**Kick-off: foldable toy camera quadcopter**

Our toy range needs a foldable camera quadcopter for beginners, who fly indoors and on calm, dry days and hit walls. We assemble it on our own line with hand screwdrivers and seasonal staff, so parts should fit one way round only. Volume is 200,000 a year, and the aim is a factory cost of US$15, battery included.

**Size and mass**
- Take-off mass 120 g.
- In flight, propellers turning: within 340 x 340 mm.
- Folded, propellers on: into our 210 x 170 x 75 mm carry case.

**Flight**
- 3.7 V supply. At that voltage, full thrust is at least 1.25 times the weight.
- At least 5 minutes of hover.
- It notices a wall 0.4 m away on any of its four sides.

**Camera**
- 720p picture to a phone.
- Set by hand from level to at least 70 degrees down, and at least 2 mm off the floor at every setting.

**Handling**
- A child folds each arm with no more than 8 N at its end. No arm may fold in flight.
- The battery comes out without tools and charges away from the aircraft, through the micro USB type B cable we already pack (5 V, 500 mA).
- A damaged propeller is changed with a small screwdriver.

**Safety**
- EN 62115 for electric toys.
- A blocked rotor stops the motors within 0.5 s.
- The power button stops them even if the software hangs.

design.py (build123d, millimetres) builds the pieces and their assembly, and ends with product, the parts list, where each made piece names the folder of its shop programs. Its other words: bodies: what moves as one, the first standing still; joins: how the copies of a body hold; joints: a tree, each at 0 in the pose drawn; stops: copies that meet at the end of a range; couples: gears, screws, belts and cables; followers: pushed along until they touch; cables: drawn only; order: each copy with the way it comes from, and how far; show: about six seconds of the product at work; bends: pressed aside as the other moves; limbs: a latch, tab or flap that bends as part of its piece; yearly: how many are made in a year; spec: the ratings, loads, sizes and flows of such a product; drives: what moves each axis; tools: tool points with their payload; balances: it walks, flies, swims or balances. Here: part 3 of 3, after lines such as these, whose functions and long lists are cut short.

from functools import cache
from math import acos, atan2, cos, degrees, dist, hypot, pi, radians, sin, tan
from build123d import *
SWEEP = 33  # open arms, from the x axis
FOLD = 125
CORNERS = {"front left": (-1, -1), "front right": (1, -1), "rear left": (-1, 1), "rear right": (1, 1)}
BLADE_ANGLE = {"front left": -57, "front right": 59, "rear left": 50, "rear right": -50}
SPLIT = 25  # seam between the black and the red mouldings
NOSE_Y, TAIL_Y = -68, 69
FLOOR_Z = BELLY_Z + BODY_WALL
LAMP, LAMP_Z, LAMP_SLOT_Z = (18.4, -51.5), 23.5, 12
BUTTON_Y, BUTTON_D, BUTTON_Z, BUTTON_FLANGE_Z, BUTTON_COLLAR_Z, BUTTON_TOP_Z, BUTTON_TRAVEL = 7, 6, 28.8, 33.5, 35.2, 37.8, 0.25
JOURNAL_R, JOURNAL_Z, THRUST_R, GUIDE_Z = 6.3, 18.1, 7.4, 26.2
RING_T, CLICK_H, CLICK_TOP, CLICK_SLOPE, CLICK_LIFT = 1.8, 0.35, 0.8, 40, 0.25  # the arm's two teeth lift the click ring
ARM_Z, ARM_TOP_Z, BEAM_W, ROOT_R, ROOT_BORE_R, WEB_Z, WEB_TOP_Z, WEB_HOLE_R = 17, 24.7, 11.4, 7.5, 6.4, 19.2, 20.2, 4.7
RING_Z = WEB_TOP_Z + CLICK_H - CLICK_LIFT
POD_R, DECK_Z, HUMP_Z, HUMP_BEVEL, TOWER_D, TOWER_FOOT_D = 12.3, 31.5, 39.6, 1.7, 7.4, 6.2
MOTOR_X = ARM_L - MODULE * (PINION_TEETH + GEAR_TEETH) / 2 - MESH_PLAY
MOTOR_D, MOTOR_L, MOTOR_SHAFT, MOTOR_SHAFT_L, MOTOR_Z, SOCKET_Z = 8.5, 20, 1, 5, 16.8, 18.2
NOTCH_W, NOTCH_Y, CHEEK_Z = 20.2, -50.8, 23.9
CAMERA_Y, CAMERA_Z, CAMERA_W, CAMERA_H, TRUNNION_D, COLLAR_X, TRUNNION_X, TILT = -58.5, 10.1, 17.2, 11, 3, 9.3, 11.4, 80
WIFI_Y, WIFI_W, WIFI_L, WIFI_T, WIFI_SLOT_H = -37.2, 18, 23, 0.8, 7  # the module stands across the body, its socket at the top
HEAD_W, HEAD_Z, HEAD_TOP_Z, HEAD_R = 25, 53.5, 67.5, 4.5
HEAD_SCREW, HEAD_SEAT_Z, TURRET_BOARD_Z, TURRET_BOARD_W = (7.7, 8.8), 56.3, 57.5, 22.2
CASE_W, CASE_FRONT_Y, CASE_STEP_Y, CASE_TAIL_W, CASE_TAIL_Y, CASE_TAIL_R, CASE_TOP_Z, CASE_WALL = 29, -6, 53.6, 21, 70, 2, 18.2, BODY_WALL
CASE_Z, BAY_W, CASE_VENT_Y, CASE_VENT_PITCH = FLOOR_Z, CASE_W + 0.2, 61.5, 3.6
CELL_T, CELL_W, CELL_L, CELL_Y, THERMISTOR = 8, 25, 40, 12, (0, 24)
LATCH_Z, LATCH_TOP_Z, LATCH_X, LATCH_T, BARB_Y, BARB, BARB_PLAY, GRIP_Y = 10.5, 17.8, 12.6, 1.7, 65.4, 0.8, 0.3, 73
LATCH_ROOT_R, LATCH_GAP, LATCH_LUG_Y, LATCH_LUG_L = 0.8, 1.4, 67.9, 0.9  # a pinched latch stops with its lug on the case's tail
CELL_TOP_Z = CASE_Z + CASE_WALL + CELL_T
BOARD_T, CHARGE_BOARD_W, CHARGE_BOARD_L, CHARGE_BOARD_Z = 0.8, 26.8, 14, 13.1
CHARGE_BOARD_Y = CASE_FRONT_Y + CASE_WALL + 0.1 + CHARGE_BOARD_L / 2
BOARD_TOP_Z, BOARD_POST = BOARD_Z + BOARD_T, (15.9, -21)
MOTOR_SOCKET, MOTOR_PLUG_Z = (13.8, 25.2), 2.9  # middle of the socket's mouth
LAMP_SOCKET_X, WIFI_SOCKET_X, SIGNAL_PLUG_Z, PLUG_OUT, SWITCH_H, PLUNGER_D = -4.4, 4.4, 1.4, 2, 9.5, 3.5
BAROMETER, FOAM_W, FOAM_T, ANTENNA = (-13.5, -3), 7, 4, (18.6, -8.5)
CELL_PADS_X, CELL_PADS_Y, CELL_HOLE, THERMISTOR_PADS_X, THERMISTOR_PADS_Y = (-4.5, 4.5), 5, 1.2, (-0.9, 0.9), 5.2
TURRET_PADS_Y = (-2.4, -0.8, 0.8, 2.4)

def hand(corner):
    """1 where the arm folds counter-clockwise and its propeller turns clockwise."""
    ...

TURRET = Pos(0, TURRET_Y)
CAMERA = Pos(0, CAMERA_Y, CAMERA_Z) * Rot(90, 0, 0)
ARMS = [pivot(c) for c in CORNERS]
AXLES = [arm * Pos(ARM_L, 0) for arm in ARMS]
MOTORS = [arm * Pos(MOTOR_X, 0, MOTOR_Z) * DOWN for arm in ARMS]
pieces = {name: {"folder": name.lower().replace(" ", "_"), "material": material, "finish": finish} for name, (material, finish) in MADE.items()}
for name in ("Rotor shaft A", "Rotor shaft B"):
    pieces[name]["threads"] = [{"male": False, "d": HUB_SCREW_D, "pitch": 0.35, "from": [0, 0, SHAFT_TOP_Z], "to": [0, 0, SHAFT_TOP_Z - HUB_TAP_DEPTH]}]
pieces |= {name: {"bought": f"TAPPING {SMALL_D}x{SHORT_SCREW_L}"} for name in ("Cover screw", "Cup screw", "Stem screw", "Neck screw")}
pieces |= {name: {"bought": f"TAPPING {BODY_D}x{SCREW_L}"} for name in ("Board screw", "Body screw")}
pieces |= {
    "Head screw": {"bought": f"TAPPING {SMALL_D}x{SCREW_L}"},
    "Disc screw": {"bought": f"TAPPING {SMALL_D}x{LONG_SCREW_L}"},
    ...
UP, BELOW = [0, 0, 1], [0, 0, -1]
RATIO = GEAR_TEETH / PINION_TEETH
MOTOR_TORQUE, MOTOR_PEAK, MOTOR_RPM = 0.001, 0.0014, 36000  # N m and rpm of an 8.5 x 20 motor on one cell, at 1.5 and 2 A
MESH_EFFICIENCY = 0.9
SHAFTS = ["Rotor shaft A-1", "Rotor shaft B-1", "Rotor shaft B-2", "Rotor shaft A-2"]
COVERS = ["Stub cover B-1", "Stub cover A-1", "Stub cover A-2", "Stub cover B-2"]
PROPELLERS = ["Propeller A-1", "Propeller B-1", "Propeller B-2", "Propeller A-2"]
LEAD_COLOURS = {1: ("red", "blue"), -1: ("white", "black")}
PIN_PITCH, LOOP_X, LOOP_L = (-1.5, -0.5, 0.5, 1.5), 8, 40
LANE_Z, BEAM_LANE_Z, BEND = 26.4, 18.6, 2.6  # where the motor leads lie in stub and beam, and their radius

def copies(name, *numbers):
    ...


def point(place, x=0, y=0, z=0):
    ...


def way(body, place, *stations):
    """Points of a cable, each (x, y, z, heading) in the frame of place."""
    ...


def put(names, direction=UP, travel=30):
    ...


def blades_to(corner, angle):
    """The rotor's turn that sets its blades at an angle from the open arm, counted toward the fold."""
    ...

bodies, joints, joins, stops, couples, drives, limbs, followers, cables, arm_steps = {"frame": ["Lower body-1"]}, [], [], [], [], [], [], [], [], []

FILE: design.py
for k, (corner, (sx, sy)) in enumerate(CORNERS.items(), 1):
    arm_name, rotor, motor, fold, click, turn = f"{corner} arm", f"{corner} rotor", f"{corner} motor", f"{corner} fold", f"{corner} click", hand(corner)
    neighbour = next(c for c in CORNERS if CORNERS[c] == (sx, -sy))
    bushes, cup_screws = copies("Bush", 2 * k - 1, 2 * k), copies("Cup screw", 2 * k - 1, 2 * k)
    bodies[arm_name] = [f"Arm-{k}", f"Pod cup-{k}", f"Motor can-{k}", *bushes, *cup_screws]
    bodies[rotor] = [SHAFTS[k - 1], f"Main gear-{k}", f"Thrust washer-{k}", PROPELLERS[k - 1], f"Hub screw-{k}"]  # the washer floats between gear and bush
    bodies[motor] = [f"Motor shaft-{k}", f"Pinion-{k}"]
    bodies[click] = [f"Click ring-{k}"]
    joints += [
        {"name": fold, "type": "hinge", "on": "frame", "moves": arm_name, "at": point(ARMS[k - 1], z=WEB_TOP_Z), "axis": [0, 0, turn], "range": [0, FOLD], "holds_by": [f"Click ring-{k}", f"Arm-{k}"],
         "after": {rotor: blades_to(corner, 0), f"{neighbour} rotor": blades_to(neighbour, SWEEP)}},
        {"name": click, "type": "slide", "on": "frame", "moves": click, "at": point(ARMS[k - 1], z=RING_Z), "axis": UP, "range": [CLICK_LIFT - CLICK_H, CLICK_H]},
        {"name": rotor, "type": "hinge", "on": arm_name, "moves": rotor, "at": point(AXLES[k - 1], z=DECK_Z), "axis": [0, 0, -turn]},
        {"name": motor, "type": "hinge", "on": arm_name, "moves": motor, "at": point(MOTORS[k - 1]), "axis": [0, 0, -turn]},
    ]
    stops += [{"joint": fold, "at": end, "between": [f"Arm-{k}", "Lower body-1"]} for end in (0, FOLD)]
    couples.append({"follows": motor, "drive": rotor, "ratio": -RATIO, "between": [f"Pinion-{k}", f"Main gear-{k}"]})
    drives.append({"joint": rotor, "by": [f"Motor can-{k}", f"Motor shaft-{k}"], "rated": round(MOTOR_TORQUE * RATIO * MESH_EFFICIENCY, 4), "peak": round(MOTOR_PEAK * RATIO * MESH_EFFICIENCY, 4), "speed": round(6 * MOTOR_RPM / RATIO)})
    joins += [[name, f"Arm-{k}", "press"] for name in (*bushes, f"Motor can-{k}")]
    joins += [[f"Pinion-{k}", f"Motor shaft-{k}", "press"], [f"Main gear-{k}", SHAFTS[k - 1], "press"]]  # the gear sits on a knurl
    joins += [[f"Motor socket-{k}", "Flight board-1", "solder"], [f"Motor plug-{k}", f"Motor socket-{k}", "press"]]  # every plug pulls out of a friction lock
    followers.append({"joint": click, "between": [f"Click ring-{k}", f"Arm-{k}"], "toward": -1})
    arm_steps += [
        {"group": motor, "steps": [{"put": [f"Motor can-{k}", f"Motor shaft-{k}"]}, put(f"Pinion-{k}", BELOW, 8)]},
        {"group": arm_name, "steps": [
            {"put": [f"Arm-{k}"]}, put(bushes[0], BELOW, 8), put(bushes[1], UP, 8), put(f"@{motor}", BELOW), put(SHAFTS[k - 1]),
            put(f"Thrust washer-{k}", BELOW, 10), put(f"Main gear-{k}", BELOW, 10), put(f"Pod cup-{k}", BELOW, 12), put(cup_screws, BELOW, 20)]},
        put(f"@{arm_name}"), put(f"Click ring-{k}", UP, 10), put(f"Wave washer-{k}", UP, 10), put(f"Pivot disc-{k}", UP, 10), put(copies("Disc screw", 2 * k - 1, 2 * k), UP, 10),
        put(COVERS[k - 1], UP, 10), put(f"Cover screw-{k}", BELOW, 15),
    ]
    for side, colour in zip((-turn, turn), LEAD_COLOURS[turn]):
        y, rise, lane, end_z, inward = turn * side * 0.45, 1.3 + side * 0.5, turn * (1.15 + side * 0.45), MOTOR_Z + MOTOR_L, (-1, 0, 0)
        x, drop_x = rise * cos(radians(FOLD / 2)), MOTOR_X - MOTOR_D / 2 - 1.15
        cables.append({"d": 0.8, "finish": f"{colour} plastic", "through": [
            *way(arm_name, ARMS[k - 1], (MOTOR_X + 1.4, y, end_z - 0.1, (-1, 0, 0.6)), (drop_x + BEND, y, end_z + 1.15, inward), (drop_x, y, end_z + 1.15 - BEND, BELOW),
                 (drop_x, y, BEAM_LANE_Z + BEND, BELOW), (drop_x - BEND, y, BEAM_LANE_Z, inward), (ROOT_R + 1, lane, BEAM_LANE_Z, inward)),
            *way("frame", ARMS[k - 1], (x + BEND, lane, BEAM_LANE_Z, inward), (x, lane, BEAM_LANE_Z + BEND, UP), (x, lane, LANE_Z - BEND, UP), (x - BEND, lane, LANE_Z, inward), (-JOURNAL_R, y, LANE_Z, inward), (-33, y, LANE_Z, inward)),
            *way("frame", Location(), (sx * (MOTOR_SOCKET[0] + side), sy * (MOTOR_SOCKET[1] + PLUG_OUT), BOARD_TOP_Z + MOTOR_PLUG_Z, (0, -sy, 0)))]})

# Supply rails and what hangs on them:
#   VBAT, 3.7 V, 8.5 A at full throttle: cell, two leads of 1.3, charge board (fuse of 12 A, protection, USB charger with its thermistor on the cell),
#   blade connector (14 A a pole), flight board.
#   Motors, 2 A each from VBAT: low-side transistors Q1 to Q4, sockets J1 to J4, a pair of leads through each stub, pivot and beam. The controller reads
#   a shunt under each transistor and holds its mean current to 2 A; a blocked rotor would take 5.5 A, and stops all four within 0.1 s.
#   VSW, 3.7 V, 0.4 A: VBAT behind transistor Q5, which the power button turns on and the controller holds. It feeds the Wi-Fi module (J6; the camera
#   hangs on its flat lead), the nose lamps (J5, Q7) and the regulator. The button also pulls the controller's reset, so the motors' gates fall low
#   whatever its program does: the button cuts the drives.
#   +3V0, 3.0 V, 60 mA: controller, gyro, barometer, receiver and, through J7 and the neck, the turret's board.
# Each soldered lead is tacked beside its pad with a bead of silicone, which is not drawn
FORWARD, BACK, MOUTH_Y, SIGNAL_Z = (0, -1, 0), (0, 1, 0), -MOTOR_SOCKET[1] - PLUG_OUT, BOARD_TOP_Z + SIGNAL_PLUG_Z
for pin_x, pad_y, colour in zip(PIN_PITCH, TURRET_PADS_Y, ("red", "black", "yellow", "green")):
    z, lane = BOARD_TOP_Z + 4.25 + PLUG_OUT, LOOP_X + pin_x  # the turret's lead lies in a loop of 90, so that it is plugged in with the canopy standing beside the body
    cables.append({"d": 0.6, "finish": f"{colour} plastic", "through": way(
        "frame", TURRET, (0, pad_y, TURRET_BOARD_Z, BELOW), (0, pad_y, HEAD_Z - 3, BELOW), (pin_x, 0, z + 8, BELOW), (pin_x, 2, z + 6, BACK), (lane, 14, z + 6, BACK), (lane, LOOP_L, z + 6, BACK),
        (lane, LOOP_L + 2, z + 4, BELOW), (lane, LOOP_L, z + 2, FORWARD), (lane, 14, z + 2, FORWARD), (pin_x, 2, z + 2, FORWARD), (pin_x, 0, z, BELOW))})
    x = WIFI_SOCKET_X + pin_x
    cables.append({"d": 0.6, "finish": f"{colour} plastic", "through": way(
        "frame", Location(), (x, WIFI_Y + WIFI_T / 2, SIGNAL_Z - 6, BACK), (x, WIFI_Y + 2.7, SIGNAL_Z - 3, UP), (x, WIFI_Y + 5.5, SIGNAL_Z, BACK), (x, MOUTH_Y, SIGNAL_Z, BACK))})
for pin_x, (sx, side) in zip(PIN_PITCH, ((-1, -1), (-1, 1), (1, -1), (1, 1))):
    x, y, z = sx * LAMP[0], LAMP[1], LAMP_SLOT_Z + 2.3
    cables.append({"d": 0.6, "finish": "red plastic" if side < 0 else "black plastic", "through": way(
        "frame", Location(), (x + side * 1.15, y, LAMP_Z - 4, BELOW), (x + side * 0.5, y, z + 2.2, BELOW), (x + side * 0.5, y + 2.2, z, BACK), (x + side * 0.5, y + 5, z, BACK),
        (sx * 14.5 + side * 0.5, WIFI_Y - 1, SPLIT - 2, (0, 1, 1)), (sx * 10, WIFI_Y + 3 - sx * side * 0.5, SPLIT + 1, (-sx, 0, 0)),
        (LAMP_SOCKET_X + pin_x, MOUTH_Y - 2, SIGNAL_Z, BACK), (LAMP_SOCKET_X + pin_x, MOUTH_Y, SIGNAL_Z, BACK))})
for x, colour in zip(CELL_PADS_X, ("red", "black")):  # the cell's leads cross over, which leaves slack to solder them on the bench
    y = CHARGE_BOARD_Y + CELL_PADS_Y
    cables.append({"d": 1.3, "finish": f"{colour} rubber", "through": way(
        "battery", Location(), (-x, CELL_Y, CHARGE_BOARD_Z + 2, FORWARD), (0, y + x / 5, CHARGE_BOARD_Z + 4.1, (x, 0, 0)), (x, y, CHARGE_BOARD_Z, BELOW))})
for x in THERMISTOR_PADS_X:
    z = CELL_TOP_Z + 0.25
    cables.append({"d": 0.4, "finish": "black plastic", "through": way(
        "battery", Location(), (x, THERMISTOR[1] - 5, z, FORWARD), (x, CELL_Y, z, FORWARD), (x, CELL_Y - 1.5, z - 1.7, BELOW), (x, CHARGE_BOARD_Y + THERMISTOR_PADS_Y, CHARGE_BOARD_Z + 0.2, FORWARD))})
RIBBON_Y, WIFI_TOP_Z = WIFI_Y - WIFI_T / 2 - 0.6, FLOOR_Z + WIFI_W - 0.3
cables += [
    # the camera's flat lead arches over the front bridge into the socket from above: 35 of it are free, and full tilt takes 28. A ribbon 6 wide drawn by its thickness
    {"d": 0.3, "finish": "#b5651d plastic", "through": [
        *way("camera", Pos(0, CAMERA_Y, CAMERA_Z), (0, 0, 2.5, BACK), (0, CAMERA_H / 2 + 0.5, 2.5, BACK)),
        *way("frame", Location(), (0, NOTCH_Y + 1, SPLIT, UP), (0, (NOTCH_Y + RIBBON_Y) / 2, WIFI_TOP_Z + 7, BACK), (0, RIBBON_Y, WIFI_TOP_Z, BELOW))]},
    {"d": 0.6, "finish": "white plastic", "through": way("frame", Pos(*ANTENNA, BOARD_TOP_Z), (0, 0, 0, UP), (0, 4, 4, BACK), (0, 29, 4, BACK))},  # quarter-wave antennas, each with a free end
    {"d": 0.6, "finish": "grey plastic", "through": way("frame", Pos(-8, WIFI_Y + WIFI_T / 2, FLOOR_Z + 3), (0, 0, 0, BACK), (0, 14, 0, BACK), (4, 18, 0, (1, 0, 0)), (15, 18, 0, (1, 0, 0)))},
]

bodies |= {
    "camera": ["Camera front-1", "Camera back-1", "Camera module-1", *copies("Friction ring", 1, 2)],
    "battery": ["Battery case-1", "Battery lid-1", "Cell-1", "Thermistor-1", "Charge board-1", "Battery receptacle-1"],
    "button": ["Switch plunger-1", "Power button-1"],
}
LATCH_TURN = 5.4
joints += [
    {"name": "camera tilt", "type": "hinge", "on": "frame", "moves": "camera", "at": [0, CAMERA_Y, CAMERA_Z], "axis": [1, 0, 0], "range": [0, TILT], "holds_by": ["Friction ring-1", "Lower body-1"]},
    {"name": "battery", "type": "slide", "on": "frame", "moves": "battery", "at": [0, TAIL_Y, CASE_Z], "axis": [0, 1, 0], "range": [0, 80], "comes_out": True,
     "after": {"left latch": LATCH_TURN, "right latch": LATCH_TURN}, "holds_by": ["Battery case-1", "Lower body-1"]},
    {"name": "power button", "type": "slide", "on": "frame", "moves": "button", "at": [0, BUTTON_Y, BUTTON_TOP_Z], "axis": BELOW, "range": [0, BUTTON_TRAVEL], "holds_by": "hand"},  # the switch's dome returns it
]
stops += [
    {"joint": "camera tilt", "at": 0, "between": ["Camera back-1", "Lower body-1"]}, {"joint": "camera tilt", "at": TILT, "between": ["Camera back-1", "Nose block-1"]},
    {"joint": "battery", "at": 0, "between": ["Battery case-1", "Lower body-1"]},
    {"joint": "power button", "at": BUTTON_TRAVEL, "between": ["Switch plunger-1", "Switch body-1"]},
]
for name, side in (("left latch", -1), ("right latch", 1)):
    x0, x1 = sorted((side * (CASE_TAIL_W / 2 + LATCH_GAP - 0.2), side * (CASE_W / 2 + 2)))
    limbs.append({"name": name, "of": "Battery case-1", "box": [[x0, CASE_STEP_Y + LATCH_ROOT_R, LATCH_Z - 0.5], [x1, GRIP_Y + 1, LATCH_TOP_Z + 0.2]], "at": [side * (LATCH_X + LATCH_T / 2), CASE_STEP_Y, (LATCH_Z + LATCH_TOP_Z) / 2], "axis": [0, 0, side], "range": [0, LATCH_TURN]})
joins += [
    ["Window left-1", "Canopy-1", "glue"], ["Window right-1", "Canopy-1", "glue"], ["Turret eye-1", "Turret hood-1", "glue"], ["Camera back-1", "Camera front-1", "glue"],
    ["Wi-Fi module-1", "Lower body-1", "glue"], ["Sensor foam-1", "Flight board-1", "glue"], ["Cell-1", "Battery case-1", "glue"], ["Thermistor-1", "Cell-1", "glue"],  # double-sided tape on one face
    ["Battery lid-1", "Battery case-1", "weld"],  # ultrasonic; its energy director is drawn melted away
    ["Battery receptacle-1", "Charge board-1", "solder"], ["Power button-1", "Switch plunger-1", "press"],
    *[[name, "Lower body-1", "glue"] for name in copies("Lamp", 1, 2)],
    *[[name, "Flight board-1", "solder"] for name in ("Battery header-1", "Lamp socket-1", "Signal socket-1", "Turret socket-1", "Switch body-1")],
    ["Lamp plug-1", "Lamp socket-1", "press"], ["Signal plug-1", "Signal socket-1", "press"], ["Signal plug-2", "Turret socket-1", "press"],
]
order = [
    {"put": ["Lower body-1"]}, put("Wi-Fi module-1"), put(copies("Lamp", 1, 2)),
    {"group": "camera", "steps": [{"put": ["Camera front-1"]}, put("Camera module-1", BACK, 10), put("Camera back-1", BACK, 10), put("Friction ring-1", [-1, 0, 0], 5), put("Friction ring-2", [1, 0, 0], 5)]},
    put("@camera"), put("Nose block-1"), *arm_steps,  # the camera's lead is pushed straight down into its socket before the arms go on
    {"group": "flight board", "steps": [
        {"put": ["Flight board-1"]}, put([*copies("Motor socket", 1, 2, 3, 4), "Lamp socket-1", "Signal socket-1", "Turret socket-1"], UP, 10), put(["Switch body-1", "Switch plunger-1"], UP, 10),
        put("Battery header-1", BELOW, 10), put("Sensor foam-1", UP, 10), put("Power button-1", UP, 10)]},
    put("@flight board"), put(copies("Board screw", 1, 2)),
    # the plugs come crimped on their leads
    put([*copies("Motor plug", 1, 2), "Lamp plug-1", "Signal plug-1"], FORWARD, 6), put(copies("Motor plug", 3, 4), BACK, 6),
    {"group": "turret", "steps": [
        {"put": ["Turret hood-1"]}, put("Turret eye-1", BELOW, 12), put("Turret board-1", BELOW, 12), put("Turret tub-1", BELOW, 15), put(copies("Head screw", 1, 2), BELOW, 12),
        put("Turret neck-1", BELOW, 10), put(copies("Stem screw", 1, 2), BELOW, 25)]},
    {"group": "canopy", "steps": [
        {"put": ["Canopy-1"]}, put(["Window left-1", "Window right-1"], BELOW, 20), put("@turret", UP, 10), put(copies("Neck screw", 1, 2), BELOW, 25)]},
    put("Signal plug-2", UP, 6), put("@canopy"), put(copies("Body screw", *range(1, 7)), BELOW), put(PROPELLERS, UP, 15), put(copies("Hub screw", 1, 2, 3, 4), UP, 15),
    {"group": "cell", "steps": [{"put": ["Cell-1"]}, put("Thermistor-1", UP, 5)]},
    {"group": "charge board", "steps": [{"put": ["Charge board-1"]}, put("Battery receptacle-1", UP, 5)]},
    # cell and thermistor are soldered to the board on the bench, and go into the case with it
    {"group": "battery", "steps": [{"put": ["Battery case-1"]}, put(["@cell", "@charge board"], UP, 15), put("Battery lid-1", UP, 10)]},
    put("@battery", BACK, 85),
]
FLIGHT_TURN, STOWED_BLADES = 2160, {"front left": 58, "front right": 122, "rear left": 52, "rear right": 128}  # so the blades nest over the folded arms


def stowed(fold):
    """The arms at an angle, while the blades keep their stowed heading."""
    rotors = {f"{c} rotor": FLIGHT_TURN + hand(c) * (BLADE_ANGLE[c] - STOWED_BLADES[c]) % 180 + fold for c in CORNERS}
    return rotors | {f"{c} fold": fold for c in CORNERS}


product = {
    "name": "Foldable camera quadcopter",
    "yearly": 200000,
    "pieces": pieces, "bodies": bodies, "joins": joins, "joints": joints, "stops": stops, "couples": couples, "drives": drives,
    "limbs": limbs, "followers": followers, "cables": cables, "order": order,
    "bends": [[f"Wave washer-{k}", f"Click ring-{k}"] for k in (1, 2, 3, 4)],
    "balances": True,
    "tools": [{"on": "Camera front-1", "at": point(CAMERA, z=CAMERA_H / 2), "payload_kg": 0}],
    "show": [
        {"move": {"power button": BUTTON_TRAVEL}, "seconds": 0.2},
        {"move": {"power button": 0}, "light": True, "seconds": 0.2},
        {"move": stowed(0) | {"camera tilt": 60}, "seconds": 3, "steady": True},
        {"move": stowed(FOLD) | {"camera tilt": 0}, "seconds": 1.4},
        {"move": stowed(0), "seconds": 1.2},
    ],
    "spec": {"grams": 120, "volts": 3.7},
}
